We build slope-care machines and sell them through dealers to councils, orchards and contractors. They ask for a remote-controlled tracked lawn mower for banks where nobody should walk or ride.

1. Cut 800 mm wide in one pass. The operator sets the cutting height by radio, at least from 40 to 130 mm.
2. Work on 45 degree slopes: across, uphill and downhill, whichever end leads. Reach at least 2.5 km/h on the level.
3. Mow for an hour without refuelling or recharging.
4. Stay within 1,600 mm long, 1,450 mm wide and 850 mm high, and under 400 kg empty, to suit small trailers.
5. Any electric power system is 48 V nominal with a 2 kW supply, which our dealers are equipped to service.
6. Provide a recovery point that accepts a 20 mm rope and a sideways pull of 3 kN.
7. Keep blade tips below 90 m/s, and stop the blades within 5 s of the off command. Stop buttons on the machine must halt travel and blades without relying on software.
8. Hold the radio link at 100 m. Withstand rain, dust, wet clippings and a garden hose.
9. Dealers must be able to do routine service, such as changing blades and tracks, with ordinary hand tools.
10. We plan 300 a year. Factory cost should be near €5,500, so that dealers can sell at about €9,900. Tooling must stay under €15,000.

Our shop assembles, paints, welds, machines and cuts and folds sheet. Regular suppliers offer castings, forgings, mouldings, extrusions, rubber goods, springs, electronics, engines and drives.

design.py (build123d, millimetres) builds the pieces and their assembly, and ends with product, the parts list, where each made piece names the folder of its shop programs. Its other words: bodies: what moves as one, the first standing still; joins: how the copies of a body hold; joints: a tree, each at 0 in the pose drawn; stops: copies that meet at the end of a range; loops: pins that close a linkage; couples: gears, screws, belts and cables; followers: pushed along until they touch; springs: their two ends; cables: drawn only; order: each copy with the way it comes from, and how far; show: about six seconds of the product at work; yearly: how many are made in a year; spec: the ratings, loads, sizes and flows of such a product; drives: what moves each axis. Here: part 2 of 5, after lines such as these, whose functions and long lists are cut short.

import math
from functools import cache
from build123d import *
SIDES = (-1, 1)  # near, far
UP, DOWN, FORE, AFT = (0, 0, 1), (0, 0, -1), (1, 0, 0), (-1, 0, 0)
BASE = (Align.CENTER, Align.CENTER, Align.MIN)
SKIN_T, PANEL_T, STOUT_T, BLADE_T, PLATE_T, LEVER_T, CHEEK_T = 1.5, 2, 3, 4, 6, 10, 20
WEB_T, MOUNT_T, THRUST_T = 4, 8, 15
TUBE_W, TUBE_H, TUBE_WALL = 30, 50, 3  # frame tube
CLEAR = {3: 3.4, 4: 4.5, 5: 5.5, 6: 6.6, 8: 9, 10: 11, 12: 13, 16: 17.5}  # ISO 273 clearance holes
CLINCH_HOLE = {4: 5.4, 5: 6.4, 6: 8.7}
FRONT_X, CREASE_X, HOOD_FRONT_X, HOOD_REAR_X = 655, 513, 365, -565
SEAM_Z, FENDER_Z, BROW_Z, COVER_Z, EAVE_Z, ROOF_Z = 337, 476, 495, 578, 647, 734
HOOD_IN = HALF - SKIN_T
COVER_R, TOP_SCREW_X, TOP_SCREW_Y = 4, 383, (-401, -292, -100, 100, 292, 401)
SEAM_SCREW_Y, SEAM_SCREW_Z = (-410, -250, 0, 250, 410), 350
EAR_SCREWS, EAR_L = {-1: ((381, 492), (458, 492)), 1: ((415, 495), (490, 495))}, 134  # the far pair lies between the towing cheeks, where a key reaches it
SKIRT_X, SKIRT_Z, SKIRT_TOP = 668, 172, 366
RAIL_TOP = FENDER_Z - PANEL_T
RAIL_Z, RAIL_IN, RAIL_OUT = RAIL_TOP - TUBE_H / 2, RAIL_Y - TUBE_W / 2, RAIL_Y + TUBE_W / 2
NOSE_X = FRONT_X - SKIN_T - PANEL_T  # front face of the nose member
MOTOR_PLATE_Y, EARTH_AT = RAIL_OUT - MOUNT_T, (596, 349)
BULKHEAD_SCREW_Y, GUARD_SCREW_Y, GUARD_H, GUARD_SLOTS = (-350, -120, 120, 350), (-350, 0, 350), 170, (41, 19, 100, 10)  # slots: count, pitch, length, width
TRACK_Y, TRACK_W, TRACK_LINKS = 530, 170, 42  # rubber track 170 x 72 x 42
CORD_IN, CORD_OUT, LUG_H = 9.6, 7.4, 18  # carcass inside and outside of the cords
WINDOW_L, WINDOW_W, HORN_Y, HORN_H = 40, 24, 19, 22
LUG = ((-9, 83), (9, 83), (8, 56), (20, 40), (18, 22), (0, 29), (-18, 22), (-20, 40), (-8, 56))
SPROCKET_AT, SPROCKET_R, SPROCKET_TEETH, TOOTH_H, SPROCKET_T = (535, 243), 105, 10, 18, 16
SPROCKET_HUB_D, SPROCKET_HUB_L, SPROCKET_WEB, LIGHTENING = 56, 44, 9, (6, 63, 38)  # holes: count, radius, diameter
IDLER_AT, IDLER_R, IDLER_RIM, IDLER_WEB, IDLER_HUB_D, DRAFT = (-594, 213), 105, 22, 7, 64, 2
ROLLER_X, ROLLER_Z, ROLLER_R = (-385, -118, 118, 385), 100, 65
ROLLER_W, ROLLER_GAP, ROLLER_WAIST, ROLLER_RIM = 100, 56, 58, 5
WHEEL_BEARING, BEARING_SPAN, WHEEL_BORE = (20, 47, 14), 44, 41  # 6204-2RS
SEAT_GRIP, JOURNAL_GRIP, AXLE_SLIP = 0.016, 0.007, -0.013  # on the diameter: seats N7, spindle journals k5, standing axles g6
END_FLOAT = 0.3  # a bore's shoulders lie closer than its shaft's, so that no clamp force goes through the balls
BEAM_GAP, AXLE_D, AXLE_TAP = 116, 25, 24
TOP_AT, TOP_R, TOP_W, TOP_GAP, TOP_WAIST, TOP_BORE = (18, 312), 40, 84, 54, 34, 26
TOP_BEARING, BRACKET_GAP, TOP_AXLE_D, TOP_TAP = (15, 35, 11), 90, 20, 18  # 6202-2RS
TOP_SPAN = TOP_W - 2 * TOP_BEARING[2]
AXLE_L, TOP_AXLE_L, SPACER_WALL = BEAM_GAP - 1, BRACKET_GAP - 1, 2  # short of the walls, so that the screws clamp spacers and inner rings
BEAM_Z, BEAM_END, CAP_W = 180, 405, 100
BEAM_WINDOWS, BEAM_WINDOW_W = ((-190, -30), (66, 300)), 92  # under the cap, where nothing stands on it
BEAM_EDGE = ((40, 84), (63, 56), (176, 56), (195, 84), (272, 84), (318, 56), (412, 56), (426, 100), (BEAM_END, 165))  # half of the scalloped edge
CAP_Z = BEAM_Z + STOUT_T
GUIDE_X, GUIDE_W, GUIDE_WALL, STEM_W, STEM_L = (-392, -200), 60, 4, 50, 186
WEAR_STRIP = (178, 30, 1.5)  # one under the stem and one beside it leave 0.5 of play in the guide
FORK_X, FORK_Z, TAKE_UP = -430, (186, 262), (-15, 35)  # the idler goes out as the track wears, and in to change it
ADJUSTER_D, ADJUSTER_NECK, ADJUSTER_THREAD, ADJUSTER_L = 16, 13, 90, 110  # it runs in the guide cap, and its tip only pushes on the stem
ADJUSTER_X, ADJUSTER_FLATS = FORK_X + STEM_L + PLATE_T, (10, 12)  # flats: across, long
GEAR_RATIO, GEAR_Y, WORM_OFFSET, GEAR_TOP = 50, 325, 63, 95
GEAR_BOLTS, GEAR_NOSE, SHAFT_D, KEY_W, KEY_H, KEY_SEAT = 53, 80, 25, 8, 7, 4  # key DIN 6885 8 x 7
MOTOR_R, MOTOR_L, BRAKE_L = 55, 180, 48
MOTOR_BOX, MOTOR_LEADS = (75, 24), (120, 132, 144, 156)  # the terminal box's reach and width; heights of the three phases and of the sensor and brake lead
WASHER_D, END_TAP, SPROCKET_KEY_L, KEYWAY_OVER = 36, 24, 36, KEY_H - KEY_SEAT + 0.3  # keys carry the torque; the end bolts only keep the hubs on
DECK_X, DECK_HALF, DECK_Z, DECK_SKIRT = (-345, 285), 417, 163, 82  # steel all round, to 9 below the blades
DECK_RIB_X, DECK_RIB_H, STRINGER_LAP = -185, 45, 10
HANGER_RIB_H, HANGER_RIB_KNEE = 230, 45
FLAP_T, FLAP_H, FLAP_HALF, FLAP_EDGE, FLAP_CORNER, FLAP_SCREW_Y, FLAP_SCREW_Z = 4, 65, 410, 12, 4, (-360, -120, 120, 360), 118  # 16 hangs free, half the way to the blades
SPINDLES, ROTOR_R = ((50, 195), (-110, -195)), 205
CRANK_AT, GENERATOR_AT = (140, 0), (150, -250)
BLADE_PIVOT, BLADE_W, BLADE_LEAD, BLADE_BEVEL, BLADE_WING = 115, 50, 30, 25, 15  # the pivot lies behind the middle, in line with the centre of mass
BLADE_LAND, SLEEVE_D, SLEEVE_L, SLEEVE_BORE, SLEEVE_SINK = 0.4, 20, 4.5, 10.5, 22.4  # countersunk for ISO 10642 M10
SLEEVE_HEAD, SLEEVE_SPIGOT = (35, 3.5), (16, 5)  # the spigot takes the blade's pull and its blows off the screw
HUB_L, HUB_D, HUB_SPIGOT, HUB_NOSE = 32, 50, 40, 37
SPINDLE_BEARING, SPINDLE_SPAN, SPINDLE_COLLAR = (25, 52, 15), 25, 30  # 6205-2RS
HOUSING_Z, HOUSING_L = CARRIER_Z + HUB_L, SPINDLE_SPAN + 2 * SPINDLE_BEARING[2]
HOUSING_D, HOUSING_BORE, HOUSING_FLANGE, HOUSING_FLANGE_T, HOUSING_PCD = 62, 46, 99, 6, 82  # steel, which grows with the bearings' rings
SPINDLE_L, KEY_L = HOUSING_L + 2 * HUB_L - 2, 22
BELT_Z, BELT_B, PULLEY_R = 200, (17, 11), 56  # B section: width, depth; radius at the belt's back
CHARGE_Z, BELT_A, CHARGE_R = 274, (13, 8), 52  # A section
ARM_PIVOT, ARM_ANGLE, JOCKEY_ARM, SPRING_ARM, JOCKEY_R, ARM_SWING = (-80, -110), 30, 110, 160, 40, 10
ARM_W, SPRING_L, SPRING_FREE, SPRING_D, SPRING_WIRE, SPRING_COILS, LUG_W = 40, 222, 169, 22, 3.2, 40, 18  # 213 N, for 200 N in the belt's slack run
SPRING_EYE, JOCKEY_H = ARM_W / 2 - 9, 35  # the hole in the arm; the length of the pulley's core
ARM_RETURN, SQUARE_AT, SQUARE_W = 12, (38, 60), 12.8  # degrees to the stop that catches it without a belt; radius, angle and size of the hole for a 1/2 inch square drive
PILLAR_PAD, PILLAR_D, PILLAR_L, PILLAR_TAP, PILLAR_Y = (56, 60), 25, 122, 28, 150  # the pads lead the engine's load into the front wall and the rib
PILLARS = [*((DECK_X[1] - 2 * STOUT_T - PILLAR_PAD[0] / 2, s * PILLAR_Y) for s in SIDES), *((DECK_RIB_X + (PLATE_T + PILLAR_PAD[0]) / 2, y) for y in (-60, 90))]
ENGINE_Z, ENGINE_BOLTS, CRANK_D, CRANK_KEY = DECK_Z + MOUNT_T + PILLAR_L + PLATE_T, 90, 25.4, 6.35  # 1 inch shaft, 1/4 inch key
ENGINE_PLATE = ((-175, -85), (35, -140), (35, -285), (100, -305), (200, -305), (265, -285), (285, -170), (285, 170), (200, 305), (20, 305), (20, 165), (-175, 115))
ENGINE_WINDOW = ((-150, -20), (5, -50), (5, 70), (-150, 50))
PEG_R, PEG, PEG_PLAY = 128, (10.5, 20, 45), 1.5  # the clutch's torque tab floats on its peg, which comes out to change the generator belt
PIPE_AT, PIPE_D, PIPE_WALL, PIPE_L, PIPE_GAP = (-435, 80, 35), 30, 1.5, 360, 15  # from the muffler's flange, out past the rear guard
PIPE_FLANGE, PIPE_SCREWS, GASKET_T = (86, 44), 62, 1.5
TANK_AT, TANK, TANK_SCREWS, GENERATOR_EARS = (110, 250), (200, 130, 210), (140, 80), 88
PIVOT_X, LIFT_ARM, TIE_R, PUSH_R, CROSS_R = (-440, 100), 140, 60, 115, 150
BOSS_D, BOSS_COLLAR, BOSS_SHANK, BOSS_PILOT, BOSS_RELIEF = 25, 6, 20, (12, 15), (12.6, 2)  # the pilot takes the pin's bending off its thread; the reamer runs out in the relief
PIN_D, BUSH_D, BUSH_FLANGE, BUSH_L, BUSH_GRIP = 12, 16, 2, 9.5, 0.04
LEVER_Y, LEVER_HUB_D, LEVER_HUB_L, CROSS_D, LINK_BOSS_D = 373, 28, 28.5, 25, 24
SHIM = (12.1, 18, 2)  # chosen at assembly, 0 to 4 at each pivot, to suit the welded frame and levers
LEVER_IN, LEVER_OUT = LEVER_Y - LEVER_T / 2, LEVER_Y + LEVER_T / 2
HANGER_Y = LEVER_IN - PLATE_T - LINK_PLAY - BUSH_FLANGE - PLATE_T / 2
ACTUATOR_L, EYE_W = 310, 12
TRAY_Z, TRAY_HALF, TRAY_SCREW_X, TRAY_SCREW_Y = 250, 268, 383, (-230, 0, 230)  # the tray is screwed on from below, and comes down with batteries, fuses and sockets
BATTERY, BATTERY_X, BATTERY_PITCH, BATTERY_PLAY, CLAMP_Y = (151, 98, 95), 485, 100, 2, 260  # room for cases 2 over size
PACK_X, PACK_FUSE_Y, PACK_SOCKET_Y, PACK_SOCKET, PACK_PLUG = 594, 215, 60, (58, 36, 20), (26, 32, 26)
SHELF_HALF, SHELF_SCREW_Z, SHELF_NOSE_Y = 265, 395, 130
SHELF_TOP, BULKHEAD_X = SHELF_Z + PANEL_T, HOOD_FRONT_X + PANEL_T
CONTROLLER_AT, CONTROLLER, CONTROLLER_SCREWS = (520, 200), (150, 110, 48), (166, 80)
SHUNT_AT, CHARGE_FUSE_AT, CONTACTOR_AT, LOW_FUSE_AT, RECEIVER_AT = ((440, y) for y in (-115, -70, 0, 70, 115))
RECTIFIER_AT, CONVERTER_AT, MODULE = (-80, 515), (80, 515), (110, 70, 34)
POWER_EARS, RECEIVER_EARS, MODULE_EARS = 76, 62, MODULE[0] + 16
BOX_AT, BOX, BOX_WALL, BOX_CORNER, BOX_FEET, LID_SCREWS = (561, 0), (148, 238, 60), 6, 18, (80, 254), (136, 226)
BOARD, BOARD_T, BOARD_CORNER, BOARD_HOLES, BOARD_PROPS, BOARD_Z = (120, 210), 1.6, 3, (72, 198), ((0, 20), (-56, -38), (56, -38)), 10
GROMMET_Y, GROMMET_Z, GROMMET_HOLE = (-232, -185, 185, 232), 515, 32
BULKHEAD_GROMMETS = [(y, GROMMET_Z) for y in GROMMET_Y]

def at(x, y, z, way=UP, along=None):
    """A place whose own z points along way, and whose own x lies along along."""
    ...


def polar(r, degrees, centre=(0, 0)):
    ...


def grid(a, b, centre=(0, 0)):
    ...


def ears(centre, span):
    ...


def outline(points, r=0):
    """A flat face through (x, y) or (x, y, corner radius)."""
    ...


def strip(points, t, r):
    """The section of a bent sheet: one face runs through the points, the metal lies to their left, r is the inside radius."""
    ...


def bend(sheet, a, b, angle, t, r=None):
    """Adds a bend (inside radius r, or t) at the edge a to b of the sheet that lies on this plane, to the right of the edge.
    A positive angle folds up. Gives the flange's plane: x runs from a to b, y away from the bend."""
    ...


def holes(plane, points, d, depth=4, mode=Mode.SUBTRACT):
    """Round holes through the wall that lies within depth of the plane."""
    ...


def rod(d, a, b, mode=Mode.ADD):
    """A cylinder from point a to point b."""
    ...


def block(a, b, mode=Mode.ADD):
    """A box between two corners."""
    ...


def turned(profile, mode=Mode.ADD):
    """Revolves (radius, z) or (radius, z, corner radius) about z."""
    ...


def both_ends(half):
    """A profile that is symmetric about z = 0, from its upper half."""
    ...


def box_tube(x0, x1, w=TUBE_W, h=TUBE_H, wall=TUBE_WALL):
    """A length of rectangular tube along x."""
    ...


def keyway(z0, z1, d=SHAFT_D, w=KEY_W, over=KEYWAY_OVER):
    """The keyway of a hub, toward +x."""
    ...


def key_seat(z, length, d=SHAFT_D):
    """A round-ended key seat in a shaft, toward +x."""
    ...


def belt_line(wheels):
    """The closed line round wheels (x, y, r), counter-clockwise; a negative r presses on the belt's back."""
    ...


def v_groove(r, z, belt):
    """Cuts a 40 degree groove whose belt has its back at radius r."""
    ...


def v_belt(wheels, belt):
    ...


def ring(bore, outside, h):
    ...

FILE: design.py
@cache
def make_motor_plate():
    top, nose = RAIL_TOP - TUBE_H, SKIRT_X - PANEL_T
    with BuildPart() as part:
        with BuildSketch():
            add(outline([(HOOD_FRONT_X, SKIRT_Z - 4, 0), (nose, SKIRT_Z - 4, 10), (nose, SEAM_Z - 14, 3), (NOSE_X, SEAM_Z - 8, 0), (NOSE_X, top, 0), (HOOD_FRONT_X, top, 0)]))
        extrude(amount=MOUNT_T / 2, both=True)
        holes(Plane.XY, [SPROCKET_AT], GEAR_NOSE + 0.4, MOUNT_T)
        holes(Plane.XY, grid(2 * GEAR_BOLTS, 2 * GEAR_BOLTS, SPROCKET_AT), CLEAR[10], MOUNT_T)
        holes(Plane.XY, [EARTH_AT], 6, MOUNT_T)
    return part.part


BOSS_BORE = [(BOSS_PILOT[0] / 2 + 0.5, 0), (BOSS_PILOT[0] / 2, -0.5), (BOSS_PILOT[0] / 2, BOSS_RELIEF[1] - BOSS_PILOT[1]), (BOSS_RELIEF[0] / 2, BOSS_RELIEF[1] - BOSS_PILOT[1]),
             (BOSS_RELIEF[0] / 2, -BOSS_PILOT[1]), (5, -BOSS_PILOT[1])]


@cache
def make_pivot_boss():
    """The collar's face is z = 0; the shank is welded into the rail."""
    r, end = BOSS_SHANK / 2 - 0.05, -BOSS_COLLAR - TUBE_W
    with BuildPart() as part:
        turned([(BOSS_D / 2 - 0.5, 0), (BOSS_D / 2, -0.5), (BOSS_D / 2, -BOSS_COLLAR), (r, -BOSS_COLLAR), (r, end + 1), (r - 1, end), (5, end), *reversed(BOSS_BORE)])
    return part.part


def tapped(d, mouth, depth):
    """Profile of a blind tapped hole from the drill's point back to the thread's inner end; depth is signed along z."""
    pitch, way = {8: 1.25, 10: 1.5, 12: 1.75}[d], math.copysign(1, depth)
    core, floor = round(d - pitch, 1) / 2, mouth + depth + way * 3 * pitch
    return [(0, floor + way * 0.6 * core), (core, floor), (core, mouth + depth), (d / 2, mouth + depth)]


@cache
def make_actuator_bracket():
    foot = -PUSH_R - 18
    with BuildPart() as part:
        extrude(outline([(-25, foot, 3), (75, foot, 3), (75, 25 - PUSH_R, 10), (14, 16, 12), (-16, 16, 12), (-25, 25 - PUSH_R, 10)]), LEVER_T / 2, both=True)
        extrude(outline([(-7, 30 - PUSH_R), (46, 30 - PUSH_R), (8, -26), (-3, -26)], 4), LEVER_T, both=True, mode=Mode.SUBTRACT)
        holes(Plane.XY, [(0, 0)], 8, LEVER_T)
    return part.part


# ======== Running gear ========

@cache
def make_roller_beam():
    half, top = BEAM_GAP / 2 - STOUT_T, BEAM_Z - 2 * STOUT_T
    web = Plane.XY.offset(BEAM_Z - STOUT_T)
    edge = [(BEAM_END - x, top - z, 16 if x > 400 and z < 110 else 5) for x, z in reversed(BEAM_EDGE)]
    with BuildPart() as part:
        with BuildSketch(web):
            Rectangle(2 * BEAM_END, 2 * half)
            for x0, x1 in BEAM_WINDOWS:
                with Locations(((x0 + x1) / 2, 0)):
                    RectangleRounded(x1 - x0, BEAM_WINDOW_W, 20, mode=Mode.SUBTRACT)
        extrude(amount=STOUT_T)
        for s in SIDES:
            wall = bend(web, (-s * BEAM_END, s * half), (s * BEAM_END, s * half), -90, STOUT_T)
            extrude(wall * outline([(0, 0, 0), *edge, *((2 * BEAM_END - x, y, r) for x, y, r in reversed(edge)), (2 * BEAM_END, 0, 0)]), STOUT_T)
        holes(Plane.XZ, [(x, ROLLER_Z) for x in ROLLER_X], CLEAR[12], BEAM_GAP)
    return part.part


@cache
def make_beam_cap():
    with BuildPart() as part:
        with BuildSketch():
            RectangleRounded(2 * BEAM_END, CAP_W, 3)
        extrude(amount=STOUT_T)
    return part.part


@cache
def make_top_bracket():
    """One of a pair, foot to foot; y = 0 is the middle of the track."""
    foot, wide, high = BRACKET_GAP / 2 - STOUT_T, 42, TOP_AT[1] - CAP_Z - 2 * STOUT_T
    with BuildPart() as part:
        block((-wide, 2, 0), (wide, foot, STOUT_T))
        leg = bend(Plane.XY, (-wide, foot), (wide, foot), 90, STOUT_T)
        with BuildSketch(leg):
            add(outline([(0, 0, 0), (2 * wide, 0, 0), (2 * wide, 10, 5), (wide + 16, high + 14, 8), (wide - 16, high + 14, 8), (0, 10, 5)]))
            with Locations((wide, high - 58)):
                SlotOverall(70, 8, rotation=90, mode=Mode.SUBTRACT)
        extrude(amount=STOUT_T)
        holes(leg, [(wide, high)], CLEAR[8])
    return part.part


@cache
def make_guide_tube():
    with BuildPart() as part:
        box_tube(*GUIDE_X, GUIDE_W, GUIDE_W, GUIDE_WALL)
    return part.part


@cache
def make_guide_cap():
    with BuildPart() as part:
        with BuildSketch():
            RectangleRounded(GUIDE_W - 2, GUIDE_W - 2, 6)
        extrude(amount=THRUST_T)
        Hole(ADJUSTER_D / 2)
    return part.part


@cache
def make_guide_gusset():
    with BuildPart() as part:
        extrude(outline([(0, 0, 0), (110, 0, 0), (110, 14, 3), (50, 38, 6), (0, 38, 3)]), PLATE_T / 2, both=True)
    return part.part


@cache
def make_fork_stem():
    with BuildPart() as part:
        box_tube(0, STEM_L, STEM_W, STEM_W)
    return part.part


@cache
def make_wear_strip():
    with BuildPart() as part:
        with BuildSketch():
            RectangleRounded(*WEAR_STRIP[:2], 5)
        extrude(amount=WEAR_STRIP[2])
    return part.part


@cache
def make_stem_plate():
    with BuildPart() as part:
        with BuildSketch():
            RectangleRounded(STEM_W - 4, STEM_W - 4, 3)
        extrude(amount=PLATE_T)
    return part.part


@cache
def make_adjuster_screw():
    """z = 0 is the tip; the other end takes the spanner."""
    r, neck = ADJUSTER_D / 2, ADJUSTER_NECK / 2
    with BuildPart() as part:
        turned([(0, 0), (neck, 0), (r, r - neck), (r, ADJUSTER_THREAD - r + neck), (neck, ADJUSTER_THREAD), (neck, ADJUSTER_L - 0.5), (neck - 0.5, ADJUSTER_L), (0, ADJUSTER_L)])
        for s in SIDES:
            block((-r, s * ADJUSTER_FLATS[0] / 2, ADJUSTER_L - ADJUSTER_FLATS[1]), (r, s * r, ADJUSTER_L), Mode.SUBTRACT)
    return part.part


@cache
def make_fork_back():
    """Stouter than the cheeks, whose twist it carries to the stem when the idler climbs a log"""
    with BuildPart() as part:
        Box(BEAM_GAP, FORK_Z[1] - FORK_Z[0], LEVER_T, align=BASE)
    return part.part


@cache
def make_fork_cheek():
    back, low, high = FORK_X - IDLER_AT[0], FORK_Z[0] - IDLER_AT[1], FORK_Z[1] - IDLER_AT[1]
    with BuildPart() as part:
        extrude(outline([(back, low, 0), (back, high, 0), (-18, high - 4, 6), (-26, 0, 20), (-16, -24, 12)]), PLATE_T / 2, both=True)
        holes(Plane.XY, [(0, 0)], CLEAR[12])
    return part.part


def bearing_bore(size, span, bore):
    """Upper half of a wheel's bore, from the middle out: shoulder, seat and lead-in."""
    r, shoulder, end = (size[1] - SEAT_GRIP) / 2, (span - END_FLOAT) / 2, span / 2 + size[2]
    return [(bore / 2, shoulder), (r, shoulder), (r, end - 0.5), (r + 0.5, end)]


WHEEL_HUB_L = BEARING_SPAN + 2 * WHEEL_BEARING[2]
ROLLER_DISH, ROLLER_NECK = [(ROLLER_R - ROLLER_RIM - 1, WHEEL_HUB_L / 2, 4), (ROLLER_R - ROLLER_RIM, ROLLER_W / 2)], (ROLLER_WAIST / 2, ROLLER_GAP / 2, 3)
ROLLER_HALF = [*bearing_bore(WHEEL_BEARING, BEARING_SPAN, WHEEL_BORE), *ROLLER_DISH, (ROLLER_R - 1.5, ROLLER_W / 2), (ROLLER_R, ROLLER_W / 2 - 1.5), (ROLLER_R, ROLLER_GAP / 2), ROLLER_NECK]
TOP_HALF = [*bearing_bore(TOP_BEARING, TOP_SPAN, TOP_BORE), (TOP_R - 1, TOP_W / 2), (TOP_R, TOP_W / 2 - 1), (TOP_R, TOP_GAP / 2), (TOP_WAIST / 2, TOP_GAP / 2)]


@cache
def make_roller():
    """A double wheel: the track's horns run in its waist."""
    with BuildPart() as part:
        turned(both_ends(ROLLER_HALF))
    return part.part


@cache
def make_top_roller():
    with BuildPart() as part:
        turned(both_ends(TOP_HALF))
    return part.part


def axle_half(length, d, span, bearing, grip=AXLE_SLIP):
    """Upper half of an axle's outside, from the end inward: the bearing slides up to its journal."""
    slide, seat, start = bearing[0] / 2 - 0.02, (bearing[0] + grip) / 2, span / 2 + bearing[2] - 1
    return [(slide - 0.8, length / 2), (slide, length / 2 - 0.8), (slide, start + 1), (seat, start), (seat, span / 2), (d / 2, span / 2)]


def axle(length, d, span, bearing, thread, depth, grip=AXLE_SLIP):
    with BuildPart() as part:
        turned(both_ends([*tapped(thread, length / 2, -depth), (thread / 2, length / 2), *axle_half(length, d, span, bearing, grip)]))
    return part.part


@cache
def make_axle():
    return axle(AXLE_L, AXLE_D, BEARING_SPAN, WHEEL_BEARING, 12, AXLE_TAP)


@cache
def make_top_axle():
    return axle(TOP_AXLE_L, TOP_AXLE_D, TOP_SPAN, TOP_BEARING, 8, TOP_TAP)


@cache
def make_axle_spacer():
    return ring(AXLE_D - 2 * SPACER_WALL, AXLE_D, (BEAM_GAP - WHEEL_HUB_L) / 2)


@cache
def make_top_spacer():
    return ring(TOP_BEARING[0] + 0.1, TOP_AXLE_D, (BRACKET_GAP - TOP_W) / 2)


def cast_wheel(hub_d, hub_l, web, rim_in, rim_w):
    """Upper half of a cast wheel from the hub's face to the rim's face, with draft and fillets."""
    lean = math.tan(math.radians(DRAFT))
    return [(hub_d / 2, hub_l / 2), (hub_d / 2 + lean * (hub_l - web) / 2, web / 2, 5), (rim_in, web / 2, 2.5), (rim_in + 3, rim_w / 2)]


def lightening(half):
    """Cored holes through a wheel's web, drafted from the parting."""
    count, radius, d = LIGHTENING
    for k in range(count):
        for s in SIDES:
            add(Solid.make_cone(d / 2, d / 2 + half * math.tan(math.radians(DRAFT)), half, Plane((*polar(radius, 360 * k / count), 0), z_dir=(0, 0, s))), mode=Mode.SUBTRACT)


IDLER_CAST = cast_wheel(IDLER_HUB_D, WHEEL_HUB_L, IDLER_WEB, IDLER_R - 13, IDLER_RIM)


@cache
def make_idler():
    """A single wheel that runs between the track's horns"""
    with BuildPart() as part:
        turned(both_ends([*bearing_bore(WHEEL_BEARING, BEARING_SPAN, WHEEL_BORE), *IDLER_CAST, (IDLER_R - 2, IDLER_RIM / 2), (IDLER_R, IDLER_RIM / 2 - 2)]))
        lightening(IDLER_RIM)
    return part.part


@cache
def sprocket_casting():
    lean, root = math.tan(math.radians(DRAFT)) * SPROCKET_T / 2, SPROCKET_R - 0.1
    half = [(0, SPROCKET_HUB_L / 2), *cast_wheel(SPROCKET_HUB_D, SPROCKET_HUB_L, SPROCKET_WEB, SPROCKET_R - 16, SPROCKET_T), (root - lean, SPROCKET_T / 2)]
    tooth = outline([(root - 8, -17), (root + TOOTH_H - 3, -7), (root + TOOTH_H, -4), (root + TOOTH_H, 4), (root + TOOTH_H - 3, 7), (root - 8, 17)])
    with BuildPart() as part:
        turned([*half, (root, 0), *both_ends(half)[len(half):]])
        extrude([Rot(0, 0, 360 * k / SPROCKET_TEETH) * tooth for k in range(SPROCKET_TEETH)], SPROCKET_T / 2, both=True, taper=DRAFT)
        lightening(SPROCKET_T)
    return part.part


@cache
def make_sprocket():
    r, end = SHAFT_D / 2, SPROCKET_HUB_L / 2
    with BuildPart() as part:
        add(sprocket_casting())
        turned(both_ends([(0, end), (r + 0.5, end), (r, end - 0.5)]), Mode.SUBTRACT)
        keyway(-end, end)
    return part.part


@cache
def make_end_washer():
    return ring(CLEAR[10], WASHER_D, BLADE_T)


TRACK_WHEELS = [(*SPROCKET_AT, SPROCKET_R), (*TOP_AT, TOP_R), (*IDLER_AT, IDLER_R), (ROLLER_X[0], ROLLER_Z, ROLLER_R), (ROLLER_X[-1], ROLLER_Z, ROLLER_R)]


def track_line(out):
    return belt_line([(x, z, r + out) for x, z, r in TRACK_WHEELS])


def along_track(link):
    """A place on the cords, so many links on from where the track leaves the sprocket: x runs along, z points out."""
    edges = track_line(CORD_IN)
    s = link % TRACK_LINKS * sum(e.length for e in edges) / TRACK_LINKS
    for e in edges:
        if s <= e.length:
            return Plane(e @ (s / e.length), x_dir=e % (s / e.length), z_dir=(e % (s / e.length)).cross(Vector(UP))).location
        s -= e.length


TOOTH_ANGLE = math.degrees(math.atan2(along_track(0).position.Y - SPROCKET_AT[1], along_track(0).position.X - SPROCKET_AT[0]))


@cache
def make_track():
    """Two rows of forked lugs outside, two rows of horns inside, and a window for a tooth at each pitch."""
    with BuildPart() as lugs:
        for s in SIDES:
            loft([Pos(0, 0, CORD_OUT + LUG_H) * outline([(x, s * y) for x, y in LUG]),
                  Pos(0, 0, CORD_OUT - 4) * outline([(x + math.copysign(6, x) * bool(x), s * (y + (1.5 if y > 60 else -4 if y < 30 else 1))) for x, y in LUG])], ruled=True)
            loft([Pos(0, s * HORN_Y, z) * outline([(-a, -b), (a, -b), (a, b), (-a, b)]) for z, a, b in ((3 - CORD_IN, 13, 6), (-CORD_IN - HORN_H, 4, 3))], ruled=True)
    window = Pos(-WINDOW_L / 2, -WINDOW_W / 2, -CORD_IN - 8) * Solid.make_box(WINDOW_L, WINDOW_W, CORD_IN + CORD_OUT + 12)
    with BuildPart() as part:
        extrude(Face(Wire(track_line(CORD_IN + CORD_OUT)), [Wire(track_line(0))]), TRACK_W / 2, both=True)
        add([along_track(k) * window for k in range(TRACK_LINKS)], mode=Mode.SUBTRACT)
        add([along_track(k + 0.5) * solid for k in range(TRACK_LINKS) for solid in lugs.solids()])
        block((-1000, -10, -TRACK_W), (1000, 0, TRACK_W), Mode.SUBTRACT)  # the lugs under the end rollers are pressed flat
    return part.part


# ======== Gearmotors ========

def gear_case(s):
    """The origin is on the output axis, in the plane of the worm; the output points to side s."""
    flange, nose = MOTOR_PLATE_Y - GEAR_Y, TRACK_Y - SPROCKET_HUB_L / 2 - 4 - GEAR_Y
    with BuildPart() as part:
        with BuildSketch(Plane.XZ):
            with Locations((-15, 0)):
                RectangleRounded(174, 144, 24)
        extrude(amount=48, both=True)
        rod(100, (0, 0, 0), (0, s * flange, 0))
        with BuildSketch(Plane.XZ.offset(-s * (flange - 8))):
            RectangleRounded(136, 136, 15)
        extrude(amount=8, both=True)
        rod(GEAR_NOSE, (0, 0, 0), (0, s * nose, 0))
        rod(70, (-WORM_OFFSET, 0, 0), (-WORM_OFFSET, 0, GEAR_TOP))
        rod(2 * MOTOR_R, (-WORM_OFFSET, 0, GEAR_TOP - 10), (-WORM_OFFSET, 0, GEAR_TOP))
        rod(110, (0, -20, 0), (0, 20, 0), Mode.SUBTRACT)
        rod(35.1, (0, -s * 40, 0), (0, s * nose, 0), Mode.SUBTRACT)
        rod(36, (-WORM_OFFSET, 0, -40), (-WORM_OFFSET, 0, 40), Mode.SUBTRACT)
        rod(20.1, (-WORM_OFFSET, 0, -62), (-WORM_OFFSET, 0, GEAR_TOP), Mode.SUBTRACT)
        holes(Plane.XZ.offset(-s * (flange - 8)), grid(2 * GEAR_BOLTS, 2 * GEAR_BOLTS), 10, 8)
    return part.part


@cache
def make_near_gear_case():
    return gear_case(-1)


@cache
def make_far_gear_case():
    return gear_case(1)


OUTPUT_END = TRACK_Y + SPROCKET_HUB_L / 2 - 1 - GEAR_Y


@cache
def make_output_shaft():
    """Worm wheel and output shaft; z points out."""
    shoulder, r = TRACK_Y - SPROCKET_HUB_L / 2 - GEAR_Y, SHAFT_D / 2 - 0.01
    with BuildPart() as part:
        turned([(0, -39.5), (17.5, -39.5), (17.5, -19.8), (30, -19.8), (30, -14), (46, -14), (46, 14), (30, 14), (30, 19.8), (17.5, 19.8), (17.5, shoulder), (r, shoulder),
                (r, OUTPUT_END - 1), (r - 1, OUTPUT_END), (5, OUTPUT_END), (5, OUTPUT_END - END_TAP), (0, OUTPUT_END - END_TAP)])
        key_seat(TRACK_Y - GEAR_Y, SPROCKET_KEY_L)
    return part.part


@cache
def make_motor():
    """Finned brushless motor with its Hall sensors; z = 0 is its flange."""
    with BuildPart() as part:
        turned([(10.05, 0), (MOTOR_R, 0), (MOTOR_R, 12), (47, 12), (47, MOTOR_L - 10), (MOTOR_R, MOTOR_L - 10), (MOTOR_R, MOTOR_L), (10.05, MOTOR_L), (10.05, MOTOR_L - 20), (28, MOTOR_L - 20), (28, 20), (10.05, 20)])
        with BuildSketch(Plane.XY.offset(12)):
            with PolarLocations(50, 20):
                Rectangle(9, 3)
        extrude(amount=MOTOR_L - 22)
        block((40, -MOTOR_BOX[1] / 2, MOTOR_LEADS[0] - 10), (MOTOR_BOX[0], MOTOR_BOX[1] / 2, MOTOR_LEADS[-1] + 10))
    return part.part


@cache
def make_motor_brake():
    with BuildPart() as part:
        turned([(10.5, 0), (MOTOR_R, 0), (MOTOR_R, BRAKE_L, 10), (0, BRAKE_L), (0, 26), (10.5, 26)])
    return part.part


@cache
def make_motor_rotor():
    """Rotor and worm on one shaft; z = 0 is the motor's flange."""
    with BuildPart() as part:
        turned([(0, -GEAR_TOP - 60), (10, -GEAR_TOP - 60), (10, -GEAR_TOP - 39.8), (16, -GEAR_TOP - 39.8), (16, 39.8 - GEAR_TOP), (10, 39.8 - GEAR_TOP), (10, 25), (27.4, 25), (27.4, MOTOR_L - 25),
                (10, MOTOR_L - 25), (10, MOTOR_L + 22), (0, MOTOR_L + 22)])
    return part.part


# ======== Lift ========

def lever(top, taps):
    """A bell crank: the long arm carries the deck, the upright one takes tie bar and actuator."""
    with BuildPart() as part:
        extrude(outline([(-25, -25, 22), (LIFT_ARM + 17, -15, 13), (LIFT_ARM + 17, 15, 13), (45, 22, 20), (17, 55, 20), (17, top + 17, 14), (-17, top + 17, 14), (-25, 20, 30)]), LEVER_T / 2, both=True)
        holes(Plane.XY, [(0, 0)], LEVER_HUB_D + 0.2, LEVER_T)
        for place, d in [((LIFT_ARM, 0), 10), ((0, TIE_R), 10), *taps]:
            holes(Plane.XY, [place], d, LEVER_T)
    return part.part


@cache
def make_rear_lever():
    return lever(CROSS_R, [((0, PUSH_R), 8)])


@cache
def make_front_lever():
    return lever(TIE_R + 8, [])


LEVER_HUB_HALF = [(BUSH_D / 2, LEVER_HUB_L / 2 - 0.4), (BUSH_D / 2 + 0.4, LEVER_HUB_L / 2), (LEVER_HUB_D / 2 - 0.5, LEVER_HUB_L / 2), (LEVER_HUB_D / 2, LEVER_HUB_L / 2 - 0.5)]


@cache
def make_lever_hub():
    with BuildPart() as part:
        turned(both_ends(LEVER_HUB_HALF))
    return part.part


@cache
def make_link_boss():
    """It thickens a lever's end to the length of the link screw's thread."""
    return ring(10, LINK_BOSS_D, PLATE_T)


@cache
def make_pivot_shim():
    return ring(*SHIM)


@cache
def make_cross_tube():
    with BuildPart() as part:
        rod(CROSS_D, (-LEVER_IN, 0, 0), (LEVER_IN, 0, 0))
        rod(CROSS_D - 2 * TUBE_WALL, (-LEVER_IN, 0, 0), (LEVER_IN, 0, 0), Mode.SUBTRACT)
    return part.part


@cache
def make_tie_bar():
    span = PIVOT_X[1] - PIVOT_X[0]
    with BuildPart() as part:
        with BuildSketch():
            SlotCenterToCenter(span, 30)
        extrude(amount=PLATE_T / 2, both=True)
        holes(Plane.XY, [(s * span / 2, 0) for s in SIDES], BUSH_D)
    return part.part


@cache
def make_hanger():
    drop = DECK_Z - RAIL_Z
    with BuildPart() as part:
        extrude(outline([(-34, drop, 0), (34, drop, 0), (17, 18, 14), (-17, 18, 14)]), PLATE_T / 2, both=True)
        holes(Plane.XY, [(0, 0)], BUSH_D)
    return part.part


@cache
def make_hanger_rib():
    """Its long foot spreads the hanger's bending on a side slope over the deck, and in front ends on the pillar's pad"""
    foot = HANGER_Y - PLATE_T / 2 - PILLAR_Y - PILLAR_PAD[1] / 2
    with BuildPart() as part:
        extrude(outline([(0, 0, 0), (foot, 0, 0), (foot, 12, 3), (HANGER_RIB_KNEE, HANGER_RIB_KNEE, 40), (8, HANGER_RIB_H, 3), (0, HANGER_RIB_H, 0)]), STOUT_T / 2, both=True)
    return part.part


@cache
def make_actuator():
    """Tail eye at the origin, rod toward -x; the motor lies on top of the tube."""
    eye = EYE_W / 2 - 0.1
    with BuildPart() as part:
        rod(22, (0, -eye, 0), (0, eye, 0))
        block((-34, -eye, -10), (0, eye, 10))
        with BuildSketch(Plane.YZ.offset(-32)):
            with Locations((0, 20)):
                SlotOverall(80, 40, rotation=90)
        extrude(amount=-40)
        rod(38, (-72, 0, 40), (-150, 0, 40))
        with BuildSketch(Plane.YZ.offset(-72)):
            RectangleRounded(32, 34, 9)
        extrude(amount=-150)
        rod(20.1, (-66, 0, 0), (-222, 0, 0), Mode.SUBTRACT)
        holes(Plane.XZ, [(0, 0)], 10.05, EYE_W)
    return part.part


@cache
def make_actuator_rod():
    """Its eye is at the origin."""
    eye = EYE_W / 2 - 0.1
    with BuildPart() as part:
        rod(22, (0, -eye, 0), (0, eye, 0))
        block((0, -eye, -8), (34, eye, 8))
        rod(20, (32, 0, 0), (190, 0, 0))
        holes(Plane.XZ, [(0, 0)], 10.05, EYE_W)
    return part.part

# ======== Deck and cutter ========

HOUSING_BOLTS = [polar(HOUSING_PCD / 2, 90 * k + 45) for k in range(4)]
JOCKEY_AT = polar(JOCKEY_ARM, ARM_ANGLE, ARM_PIVOT)
PEG_AT = (CRANK_AT[0] + PEG_R, CRANK_AT[1])


@cache
def make_deck():
    """The side walls lap the end walls, and the corners are welded shut."""
    sheet, relief = Plane.XY.offset(DECK_Z - STOUT_T), 3
    x0, x1, y, deep = DECK_X[0] + 2 * STOUT_T, DECK_X[1] - 2 * STOUT_T, DECK_HALF - 2 * STOUT_T, DECK_SKIRT - 2 * STOUT_T
    sides = (((x0 + relief, y), (x1 - relief, y)), ((x1 - relief, -y), (x0 + relief, -y)))
    end_walls = (((x1, y - relief), (x1, relief - y)), ((x0, relief - y), (x0, y - relief)))
    with BuildPart() as part:
        extrude(sheet * outline([(x0, -y), (x1, -y), (x1, y), (x0, y)]), STOUT_T)
        for edges, lap in ((sides, relief + 2 * STOUT_T), (end_walls, relief + STOUT_T - 0.5)):
            for a, b in edges:
                wall, long = bend(sheet, a, b, -90, STOUT_T), math.dist(a, b)
                extrude(wall * outline([(0, 0), (long, 0), (long, 1), (long + lap, 1 + lap), (long + lap, deep), (-lap, deep), (-lap, 1 + lap), (0, 1)]), STOUT_T)
        for x in DECK_X:
            holes(Plane.YZ.offset(x), [(y, FLAP_SCREW_Z) for y in FLAP_SCREW_Y], CLEAR[6])
        holes(sheet, SPINDLES, HOUSING_D + 0.4)
        holes(sheet, [(x + u, y + v) for x, y in SPINDLES for u, v in HOUSING_BOLTS], CLEAR[8])
        holes(sheet, PILLARS, CLEAR[10])
        holes(sheet, [ARM_PIVOT], BOSS_SHANK + 0.2)
    return part.part


@cache
def make_deck_rib():
    """It carries the rear pillars' load out to the stringers."""
    half = HANGER_Y + PLATE_T / 2
    with BuildPart() as part:
        extrude(outline([(-half, 0, 0), (half, 0, 0), (half, 25, 0), (half / 2, DECK_RIB_H, 30), (-half / 2, DECK_RIB_H, 30), (-half, 25, 0)]), PLATE_T / 2, both=True)
    return part.part


@cache
def make_stringer():
    """It joins the feet of two hangers, and takes their bending when the deck meets a stump."""
    half = (PIVOT_X[1] - PIVOT_X[0]) / 2 + STRINGER_LAP
    with BuildPart() as part:
        extrude(outline([(-half, 0, 0), (half, 0, 0), (half, DECK_RIB_H, 8), (-half, DECK_RIB_H, 8)]), WEB_T / 2, both=True)
    return part.part


@cache
def make_pillar_pad():
    with BuildPart() as part:
        with BuildSketch():
            RectangleRounded(*PILLAR_PAD, 8)
        extrude(amount=MOUNT_T)
        Hole(CLEAR[10] / 2)
    return part.part


def flap_sheet(above, below, t):
    with BuildPart() as part:
        extrude(outline([(-FLAP_HALF, -below), (FLAP_HALF, -below), (FLAP_HALF, above), (-FLAP_HALF, above)], FLAP_CORNER), t)
        holes(Plane.XY, [(y, 0) for y in FLAP_SCREW_Y], CLEAR[6], t)
    return part.part


@cache
def make_flap():
    return flap_sheet(FLAP_EDGE, FLAP_H - FLAP_EDGE, FLAP_T)


@cache
def make_flap_strip():
    return flap_sheet(FLAP_EDGE, FLAP_EDGE, PANEL_T)


HOUSING_SEAT = DECK_Z - HOUSING_Z - (HOUSING_L + END_FLOAT) / 2  # underside of the flange, from the housing's middle
HOUSING_OUTSIDE = [(HOUSING_D / 2 - 1, HOUSING_L / 2), (HOUSING_D / 2, HOUSING_L / 2 - 1), (HOUSING_D / 2, HOUSING_SEAT + HOUSING_FLANGE_T), (HOUSING_FLANGE / 2, HOUSING_SEAT + HOUSING_FLANGE_T),
                   (HOUSING_FLANGE / 2, HOUSING_SEAT), (HOUSING_D / 2, HOUSING_SEAT), (HOUSING_D / 2, 1 - HOUSING_L / 2), (HOUSING_D / 2 - 1, -HOUSING_L / 2)]


@cache
def make_spindle_housing():
    bore = bearing_bore(SPINDLE_BEARING, SPINDLE_SPAN, HOUSING_BORE)
    with BuildPart() as part:
        turned([*bore, *HOUSING_OUTSIDE, *both_ends(bore)[len(bore):]])
        holes(Plane.XY, HOUSING_BOLTS, CLEAR[8], HOUSING_L)
    return part.part


KEY_Z = HOUSING_L / 2 + HUB_L / 2


@cache
def make_spindle():
    with BuildPart() as part:
        add(axle(SPINDLE_L, SPINDLE_COLLAR, SPINDLE_SPAN, SPINDLE_BEARING, 10, END_TAP, JOURNAL_GRIP))
        for s in SIDES:
            key_seat(s * (KEY_Z - 2), KEY_L)
    return part.part


HUB_OUTSIDE = [(HUB_SPIGOT / 2 - 0.5, 0), (HUB_SPIGOT / 2, 0.5), (HUB_SPIGOT / 2, PLATE_T), (HUB_D / 2, PLATE_T), (HUB_D / 2, HUB_L - 12), (HUB_NOSE / 2, HUB_L - 3), (HUB_NOSE / 2, HUB_L)]


@cache
def make_blade_hub():
    r = SHAFT_D / 2
    with BuildPart() as part:
        turned([*HUB_OUTSIDE, (r + 0.5, HUB_L), (r, HUB_L - 0.5), (r, 0.5), (r + 0.5, 0)])
        keyway(0, HUB_L)
    return part.part


@cache
def make_blade_carrier():
    with BuildPart() as part:
        extrude(outline([(BLADE_PIVOT + 22, -20, 16), (BLADE_PIVOT + 22, 20, 16), (0, 36, 60), (-BLADE_PIVOT - 22, 20, 16), (-BLADE_PIVOT - 22, -20, 16), (0, -36, 60)]), PLATE_T)
        holes(Plane.XY, [(0, 0)], HUB_SPIGOT + 0.2, PLATE_T)
        holes(Plane.XY, [(s * BLADE_PIVOT, 0) for s in SIDES], SLEEVE_SPIGOT[0], PLATE_T)
    return part.part


BLADE_TIP = math.sqrt(ROTOR_R ** 2 - BLADE_LEAD ** 2) - BLADE_PIVOT


@cache
def blade_blank():
    """It swings on its sleeve at the origin; the tip is relieved behind the edge, and the trailing wing lifts the grass."""
    back, wing = BLADE_W - BLADE_LEAD, (46, BLADE_TIP - 7)
    with BuildPart() as part:
        extrude(outline([(-BLADE_W / 2, -BLADE_LEAD, 20), (BLADE_TIP, -BLADE_LEAD, 0), (BLADE_TIP - 3, back, 0), (-BLADE_W / 2, back, 20)]), BLADE_T)
        holes(Plane.XY, [(0, 0)], SLEEVE_D + 1, BLADE_T)
        lift = bend(Plane.XY, (wing[0], back), (wing[1], back), 25, BLADE_T, 2.5 * BLADE_T)
        long = wing[1] - wing[0]
        extrude(lift * outline([(0, 0, 0), (long, 0, 0), (long - 3, BLADE_WING, 4), (3, BLADE_WING, 4)]), BLADE_T)
    return part.part


@cache
def make_blade():
    run, y = BLADE_T / math.tan(math.radians(BLADE_BEVEL)), -BLADE_LEAD
    with BuildPart() as part:
        add(blade_blank())
        extrude(Plane.YZ.offset(-BLADE_W) * outline([(y, BLADE_LAND), (y + run, BLADE_T + BLADE_LAND), (y, BLADE_T + BLADE_LAND)]), ROTOR_R, mode=Mode.SUBTRACT)
    return part.part


SLEEVE_FOOT, SLEEVE_NOSE = -SLEEVE_L - SLEEVE_HEAD[1], SLEEVE_SPIGOT[0] / 2 - 0.03
SLEEVE_STEPS = [(SLEEVE_NOSE - 0.5, SLEEVE_SPIGOT[1]), (SLEEVE_NOSE, SLEEVE_SPIGOT[1] - 0.5), (SLEEVE_NOSE, 0), (SLEEVE_D / 2, 0), (SLEEVE_D / 2, -SLEEVE_L), (SLEEVE_HEAD[0] / 2, -SLEEVE_L)]
SLEEVE_SKID = [(SLEEVE_HEAD[0] / 2 - 4, SLEEVE_FOOT), (SLEEVE_HEAD[0] / 2, SLEEVE_FOOT + 2)]
SLEEVE_CONE = [(SLEEVE_SINK / 2, SLEEVE_FOOT), (SLEEVE_BORE / 2, SLEEVE_FOOT + (SLEEVE_SINK - SLEEVE_BORE) / 2)]


@cache
def make_blade_sleeve():
    """Its head carries the blade, and is a hardened skid in which the screw's head lies flush."""
    with BuildPart() as part:
        turned([*SLEEVE_STEPS, *reversed(SLEEVE_SKID), *SLEEVE_CONE, (SLEEVE_BORE / 2, SLEEVE_SPIGOT[1])])
    return part.part


@cache
def make_spindle_pulley():
    z = BELT_Z - HOUSING_Z - HOUSING_L
    with BuildPart() as part:
        turned([(SHAFT_D / 2, 0), (HUB_NOSE / 2, 0), (HUB_NOSE / 2, 3), (23, 4), (23, z - 3), (38, z - 3), (38, z - 12), (PULLEY_R + 1, z - 12), (PULLEY_R + 1, z + 12), (38, z + 12), (38, z + 3), (23, z + 3), (23, HUB_L), (SHAFT_D / 2, HUB_L)])
        v_groove(PULLEY_R, z, BELT_B)
        keyway(0, HUB_L)
    return part.part


@cache
def make_cutter_belt():
    return v_belt([(*SPINDLES[1], PULLEY_R), (*JOCKEY_AT, -JOCKEY_R), (*CRANK_AT, PULLEY_R), (*SPINDLES[0], PULLEY_R)], BELT_B)


@cache
def make_generator_belt():
    return v_belt([(*CRANK_AT, CHARGE_R), (*GENERATOR_AT, CHARGE_R)], BELT_A)


ARM_Z = DECK_Z + BOSS_COLLAR + BUSH_FLANGE


@cache
def make_jockey_arm():
    with BuildPart() as part:
        with BuildSketch():
            Circle(LEVER_HUB_D / 2 + LEVER_T + 1)
            add(outline([(0, -ARM_W / 2, 0), (SPRING_ARM + 14, -ARM_W / 2, 5), (SPRING_ARM + 14, ARM_W / 2, 5), (0, ARM_W / 2, 0)]))
            with Locations(Rot(0, 0, SQUARE_AT[1]) * Pos(SQUARE_AT[0] / 2, 0)):
                SlotCenterToCenter(SQUARE_AT[0], SQUARE_W + 2 * LEVER_T)
            with Locations(Rot(0, 0, SQUARE_AT[1]) * Pos(SQUARE_AT[0], 0)):
                Rectangle(SQUARE_W, SQUARE_W, mode=Mode.SUBTRACT)
        extrude(amount=LEVER_T)
        holes(Plane.XY, [(0, 0)], LEVER_HUB_D + 0.2, LEVER_T)
        holes(Plane.XY, [(JOCKEY_ARM, 0)], 10, LEVER_T)
        holes(Plane.XY, [(SPRING_ARM, SPRING_EYE)], CLEAR[6], LEVER_T)
    return part.part


@cache
def make_deck_lug():
    """Anchor of the jockey spring, and both stops of the arm."""
    with BuildPart() as part:
        extrude(outline([(-1.5 * LUG_W, 0, 0), (LUG_W / 2, 0, 0), (LUG_W / 2, 24, 5), (-LUG_W / 2, 24, 5), (-1.5 * LUG_W, 6, 3)]), LEVER_T)
        holes(Plane.XY, [(0, ARM_Z + LEVER_T / 2 - DECK_Z)], 8, LEVER_T)
    return part.part


@cache
def make_jockey_spring():
    """A loop at each end; the coils are a plain tube"""
    loop = (SPRING_D - SPRING_WIRE) / 2
    with BuildPart() as part:
        turned([(loop + s * SPRING_WIRE / 2, z) for s, z in ((-1, 1.7 * loop), (1, 1.7 * loop), (1, SPRING_L - 1.7 * loop), (-1, SPRING_L - 1.7 * loop))])
        for z in (loop, SPRING_L - loop):
            with Locations(Plane.XZ * Pos(0, z)):
                Torus(loop, SPRING_WIRE / 2 - 0.1)
        block((-SPRING_D, -SPRING_D, 0), (SPRING_D, SPRING_D, SPRING_L), Mode.INTERSECT)
    return part.part


@cache
def make_jockey_core():
    z = BELT_Z - ARM_Z - LEVER_T
    with BuildPart() as part:
        turned([(5.25, 0), (15, 0), (15, z - 7.3), (12.5, z - 7.3), (12.5, z + 7.3), (15, z + 7.3), (15, JOCKEY_H), (5.25, JOCKEY_H)])
    return part.part


@cache
def make_jockey_pulley():
    with BuildPart() as part:
        turned(both_ends([(12.55, 7), (24, 7), (24, 1.5), (JOCKEY_R - 3, 1.5), (JOCKEY_R - 3, 12), (JOCKEY_R + 4, 12), (JOCKEY_R + 4, 11), (JOCKEY_R, 10)]))
    return part.part


@cache
def make_pillar():
    end = PILLAR_L / 2
    with BuildPart() as part:
        turned(both_ends([*tapped(10, end, -PILLAR_TAP), (5, end), (PILLAR_D / 2 - 1, end), (PILLAR_D / 2, end - 1)]))
    return part.part


@cache
def make_engine_plate():
    with BuildPart() as part:
        with BuildSketch():
            add(outline(ENGINE_PLATE, 15))
            with Locations(GENERATOR_AT):
                SlotCenterToCenter(20, 50, rotation=90, mode=Mode.SUBTRACT)
                with GridLocations(2 * GENERATOR_EARS, 0, 2, 1):
                    SlotCenterToCenter(20, CLEAR[8], rotation=90, mode=Mode.SUBTRACT)
            with Locations(TANK_AT):
                RectangleRounded(100, 80, 20, mode=Mode.SUBTRACT)
            add(outline(ENGINE_WINDOW, 20), mode=Mode.SUBTRACT)
        extrude(amount=PLATE_T)
        holes(Plane.XY, [CRANK_AT], 120.4, PLATE_T)
        holes(Plane.XY, [*PILLARS, PEG_AT, *grid(2 * ENGINE_BOLTS, 2 * ENGINE_BOLTS, CRANK_AT)], CLEAR[10], PLATE_T)
        holes(Plane.XY, grid(*TANK_SCREWS, TANK_AT), CLEAR[6], PLATE_T)
    return part.part


# ======== Engine, clutch, generator and tank: z = 0 is the engine plate's top ========

CRANK_SHOULDER, CRANK_END, CLUTCH_FOOT = CHARGE_Z + 13 - ENGINE_Z, BELT_Z - 4 - ENGINE_Z, BELT_Z - 12 - ENGINE_Z
CLUTCH_TOP, CLUTCH_FACE = CRANK_SHOULDER - 26, BELT_Z + 24 - ENGINE_Z


@cache
def make_engine():
    """Sump, crankcase, finned cylinder, head, starter and oil filler of a 452 cc single."""
    with BuildPart() as part:
        turned([(0, -5), (60, -5), (60, 0), (98, 0), (105, 55), (0, 55)])
        for x, y in grid(2 * ENGINE_BOLTS, 2 * ENGINE_BOLTS):
            rod(30, (x, y, 0), (x, y, 70))
        with BuildSketch(Plane.XY.offset(55)):
            RectangleRounded(230, 220, 55)
        extrude(amount=135)
        rod(108, (-100, 0, 122), (-255, 0, 122))
        for x in range(-240, -120, 12):
            with BuildSketch(Plane.YZ.offset(x)):
                with Locations((0, 122)):
                    RectangleRounded(160, 126, 22)
            extrude(amount=4)
        with BuildSketch(Plane.YZ.offset(-255)):
            with Locations((0, 122)):
                RectangleRounded(124, 104, 20)
        extrude(amount=-42, taper=8)
        rod(70, (65, 122, 65), (65, 122, 185))
        rod(22, (100, -90, 70), (122, -122, 110))
        rod(24, (122, -122, 95), (122, -122, 270))
        rod(35.1, (0, 0, -5), (0, 0, 190), Mode.SUBTRACT)
        holes(Plane.XY, grid(2 * ENGINE_BOLTS, 2 * ENGINE_BOLTS), 10, 26)
    return part.part


@cache
def make_engine_shroud():
    with BuildPart() as part:
        with BuildSketch(Plane.XY.offset(190)):
            Circle(155)
            add(outline([(0, -154, 0), (0, 154, 0), (-290, 125, 45), (-290, -125, 45)]))
        extrude(amount=72)
        fillet(part.edges().group_by(Axis.Z)[-1], 28)
        turned([(0, 260), (100, 260), (96, 300, 6), (0, 300)])
        turned([(0, 190), (125, 190), (125, 250), (90, 250), (90, 295), (0, 295)], Mode.SUBTRACT)
        with BuildSketch(Plane.XY.offset(275)):
            with PolarLocations(68, 24):
                Rectangle(70, 6)
        extrude(amount=30, mode=Mode.SUBTRACT)
    return part.part


@cache
def make_carburettor():
    """With air filter, fuel inlet, and the throttle and choke servos."""
    with BuildPart() as part:
        rod(44, (-210, 80, 130), (-210, 120, 130))
        block((-265, 110, 105), (-150, 160, 190))
        rod(46, (-210, 130, 60), (-210, 130, 105))
        rod(9, (-210, 130, 75), (-210, 168, 75))
        for x in (-255, -200):
            block((x, 160, 135), (x + 40, 196, 155))
    return part.part


@cache
def make_muffler():
    with BuildPart() as part:
        with BuildSketch(Plane.XZ):
            with Locations((-365, 50)):
                SlotOverall(120, 90, rotation=90)
        extrude(amount=135, both=True)
        fillet(part.edges().filter_by(lambda e: abs(abs(e.center().Y) - 135) < 0.01), 10)
        with BuildLine(Plane.XY.offset(85)):
            FilletPolyline((-232, -80), (-232, -112), (-335, -112), radius=22)
        with BuildSketch(Plane((-232, -80, 85), z_dir=(0, -1, 0))):
            Circle(14)
        sweep()
        mouth = Plane(at(*PIPE_AT, AFT))
        rod(PIPE_D, (-400, *PIPE_AT[1:]), PIPE_AT)
        with BuildSketch(mouth):
            SlotOverall(*PIPE_FLANGE)
        extrude(amount=-10)
        holes(mouth, [(0, 0)], PIPE_D - 2 * PIPE_WALL, 20)
        holes(mouth, ears((0, 0), PIPE_SCREWS), 8, 10)
    return part.part


def pipe_plate(t):
    with BuildPart() as part:
        with BuildSketch():
            SlotOverall(*PIPE_FLANGE)
        extrude(amount=t)
        Hole(PIPE_D / 2 - PIPE_WALL)
        holes(Plane.XY, ears((0, 0), PIPE_SCREWS), CLEAR[8], t)
    return part.part


@cache
def make_pipe_gasket():
    return pipe_plate(GASKET_T)


@cache
def make_pipe_flange():
    return pipe_plate(WEB_T)


@cache
def make_tail_pipe():
    return ring(PIPE_D - 2 * PIPE_WALL, PIPE_D, PIPE_L)


def keyed_shaft(d, shoulder, end):
    """The key, as it is supplied in a bought shaft."""
    block((0, -CRANK_KEY / 2, end + 3), (d / 2 + 2.8, CRANK_KEY / 2, shoulder - 2))


@cache
def make_crankshaft():
    """With flywheel and fan; the end is tapped 7/16-20 UNF."""
    with BuildPart() as part:
        turned([(0, CRANK_END), (CRANK_D / 2 - 1, CRANK_END), (CRANK_D / 2, CRANK_END + 1), (CRANK_D / 2, CRANK_SHOULDER), (17.5, CRANK_SHOULDER), (17.5, 190.2), (40, 190.2), (40, 196), (110, 196), (110, 226), (0, 226)])
        with BuildSketch(Plane.XY.offset(226)):
            with PolarLocations(85, 12):
                Rectangle(44, 3)
        extrude(amount=20)
        keyed_shaft(CRANK_D, CRANK_SHOULDER, CRANK_END)
        rod(11.1, (0, 0, CRANK_END), (0, 0, CRANK_END + 32), Mode.SUBTRACT)
    return part.part


@cache
def make_charge_pulley():
    """The same pulley sits on crankshaft and generator; z = 0 is its groove."""
    with BuildPart() as part:
        turned(both_ends([(CRANK_D / 2, 13), (22, 13), (22, 3), (36, 3), (36, 9), (CHARGE_R + 1, 9)]))
        v_groove(CHARGE_R, 0, BELT_A)
        keyway(-13, 13, CRANK_D, CRANK_KEY, 3)
    return part.part


@cache
def make_clutch_rotor():
    """Keyed hub and friction disc; they always turn with the crank."""
    with BuildPart() as part:
        turned([(CRANK_D / 2, CLUTCH_FOOT), (17.5, CLUTCH_FOOT), (17.5, CLUTCH_FACE), (72, CLUTCH_FACE), (72, CLUTCH_FACE + 10), (20, CLUTCH_FACE + 10), (20, CLUTCH_TOP - 2.9), (23, CLUTCH_TOP - 2.9),
                (23, CLUTCH_TOP), (CRANK_D / 2, CLUTCH_TOP)])
        keyway(CLUTCH_FOOT, CLUTCH_TOP, CRANK_D, CRANK_KEY, 3)
    return part.part


@cache
def make_clutch_pulley():
    """Pulley and armature, on their own bearing: the coil draws them to the rotor, and springs to the brake when it lets go."""
    z = BELT_Z - ENGINE_Z
    with BuildPart() as part:
        turned([(17.55, CLUTCH_FOOT + 0.3), (24, CLUTCH_FOOT + 0.3), (24, CLUTCH_FOOT), (PULLEY_R + 1, CLUTCH_FOOT), (PULLEY_R + 1, z + 12), (40, z + 12), (40, z + 16), (72, z + 16), (72, CLUTCH_FACE), (17.55, CLUTCH_FACE)])
        v_groove(PULLEY_R, z, BELT_B)
    return part.part


@cache
def make_clutch_coil():
    """Coil and brake; the torque tab has an open slot."""
    z, slot = CLUTCH_FACE + 10.2, PEG[1] + 2 * PEG_PLAY
    with BuildPart() as part:
        turned([(20.05, z), (66, z), (66, CLUTCH_TOP - 3), (20.05, CLUTCH_TOP - 3)])
        with BuildSketch(Plane.XY.offset(CLUTCH_TOP - 7)):
            add(outline([(50, -21, 0), (PEG_R + 10, -21, 4), (PEG_R + 10, 21, 4), (50, 21, 0)]))
            with Locations((PEG_R + 10, 0)):
                SlotCenterToCenter(2 * (10 + PEG_PLAY), slot, mode=Mode.SUBTRACT)
        extrude(amount=4)
    return part.part


@cache
def make_clutch_peg():
    return ring(*PEG)


@cache
def make_crank_washer():
    return ring(11.5, WASHER_D, BLADE_T)


@cache
def make_generator():
    with BuildPart() as part:
        turned([(17.55, 0), (72, 0), (72, 14), (66, 14), (66, 110), (72, 110), (72, 135, 12), (0, 135), (0, 118), (17.55, 118), (17.55, 100), (46, 100), (46, 20), (17.55, 20)])
        with BuildSketch(Plane.XY.offset(14)):
            with PolarLocations(68, 24):
                Rectangle(7, 4)
        extrude(amount=96)
        for s in SIDES:
            block((s * 65, -13, 0), (s * (GENERATOR_EARS + 13), 13, 14))
        holes(Plane.XY, [(s * GENERATOR_EARS, 0) for s in SIDES], 8, 14)
        rod(18, (0, 0, 130), (0, 0, 147))
    return part.part


@cache
def make_generator_rotor():
    end = CLUTCH_TOP + 1
    with BuildPart() as part:
        turned([(0, end), (CRANK_D / 2, end), (CRANK_D / 2, CRANK_SHOULDER), (17.5, CRANK_SHOULDER), (17.5, 20.2), (45, 20.2), (45, 99.8), (17.5, 99.8), (17.5, 116), (0, 116)])
        keyed_shaft(CRANK_D, CRANK_SHOULDER, end)
        rod(10, (0, 0, end), (0, 0, end + END_TAP), Mode.SUBTRACT)
    return part.part


@cache
def make_fuel_tank():
    with BuildPart() as part:
        Box(*TANK, align=BASE)
        fillet(part.edges().filter_by(Axis.Z), 22)
        fillet(part.edges().group_by(Axis.Z)[-1], 18)
        rod(46, (45, 0, TANK[2]), (45, 0, TANK[2] + 10))
        rod(60, (45, 0, TANK[2] + 10), (45, 0, TANK[2] + 30))
        rod(9, (-90, -20, 18), (-118, -20, 18))
        holes(Plane.XY, grid(*TANK_SCREWS), 6, 12)
    return part.part


# ======== Electrics ========

SHELF_UNIT_SCREWS = [p for s in SIDES for p in grid(*CONTROLLER_SCREWS, (CONTROLLER_AT[0], s * CONTROLLER_AT[1]))] + ears(RECEIVER_AT, RECEIVER_EARS) + grid(*BOX_FEET, BOX_AT)
SHELF_UNIT_SCREWS += [p for centre in (CONTACTOR_AT, SHUNT_AT, CHARGE_FUSE_AT, LOW_FUSE_AT) for p in ears(centre, POWER_EARS)]
SHELF_NOSE_SCREWS = [(NOSE_X - TUBE_W / 2, s * SHELF_NOSE_Y) for s in SIDES]
TRAY_POINTS, TRAY_NOSE_SCREWS = [(TRAY_SCREW_X, y) for y in TRAY_SCREW_Y], [(NOSE_X - TUBE_W / 2, y) for y in TRAY_SCREW_Y[::2]]
TRAY_NOSE_Z = SEAM_SCREW_Z - TUBE_H / 2 - PANEL_T
PACK_UNIT_SCREWS = [(PACK_X, s * y + k * POWER_EARS / 2) for s in SIDES for y in (PACK_FUSE_Y, PACK_SOCKET_Y) for k in SIDES]
BULKHEAD_UNIT_SCREWS = ears(RECTIFIER_AT, MODULE_EARS) + ears(CONVERTER_AT, MODULE_EARS)
BOARD_SCREWS = [*grid(*BOARD_HOLES), *BOARD_PROPS]


@cache
def make_bulkhead():
    """It shields the electrics from the engine; its top flange and ears take the control cover's screws, and its foot those of the battery tray."""
    wall, side, top, foot = Plane.YZ.offset(HOOD_FRONT_X), HOOD_IN - 2 * PANEL_T, COVER_Z - SKIN_T - 2 * PANEL_T, TRAY_Z + 2 * PANEL_T
    low, z0, z1 = RAIL_IN - 2, FENDER_Z + 3, FENDER_Z + 29
    half = [(low, foot), (low, z0), (side, z0), (side, top)]
    with BuildPart() as part:
        extrude(wall * outline([*half, *((-y, z) for y, z in reversed(half))]), PANEL_T)
        for a, b in (((-side, top), (side, top)), ((TRAY_HALF, foot), (-TRAY_HALF, foot))):
            flange, long = bend(wall, a, b, 90, PANEL_T), math.dist(a, b)
            extrude(flange * outline([(0, 0, 0), (long, 0, 0), (long, 26, 3), (0, 26, 3)]), PANEL_T)
        for s in SIDES:
            ear = bend(wall, *[(s * side, z1), (s * side, z0)][::s], 90, PANEL_T)
            extrude(ear * outline([(0, 0, 0), (z1 - z0, 0, 0), (z1 - z0, EAR_L, 4), (0, EAR_L, 4)]), PANEL_T)
            holes(Plane.XZ.offset(-s * HOOD_IN), EAR_SCREWS[s], CLINCH_HOLE[5])
        holes(Plane.XY.offset(COVER_Z - SKIN_T), [(TOP_SCREW_X, y) for y in TOP_SCREW_Y], CLINCH_HOLE[6])
        holes(Plane.XY.offset(TRAY_Z), TRAY_POINTS, CLINCH_HOLE[6])
        holes(wall, [(y, RAIL_Z) for y in BULKHEAD_SCREW_Y], CLEAR[6])
        holes(wall, [(y, SHELF_SCREW_Z) for y in TRAY_SCREW_Y], CLINCH_HOLE[6])
        holes(wall, BULKHEAD_UNIT_SCREWS, CLINCH_HOLE[4])
        holes(wall, BULKHEAD_GROMMETS, GROMMET_HOLE)
    return part.part


@cache
def make_battery_tray():
    floor, front = TRAY_Z - PANEL_T, NOSE_X - TUBE_W - PANEL_T
    with BuildPart() as part:
        extrude(Plane.XZ * strip([(BULKHEAD_X + PANEL_T, floor), (front, floor), (front, TRAY_NOSE_Z), (NOSE_X - 3, TRAY_NOSE_Z)], PANEL_T, PANEL_T), TRAY_HALF, both=True)
        holes(Plane.XY.offset(TRAY_Z), TRAY_POINTS, CLEAR[6])
        holes(Plane.XY.offset(TRAY_NOSE_Z), TRAY_NOSE_SCREWS, CLEAR[6])
        holes(Plane.XY.offset(TRAY_Z), [(BATTERY_X, s * CLAMP_Y) for s in SIDES], CLINCH_HOLE[6])
        holes(Plane.XY.offset(TRAY_Z), PACK_UNIT_SCREWS, CLINCH_HOLE[4])
    return part.part
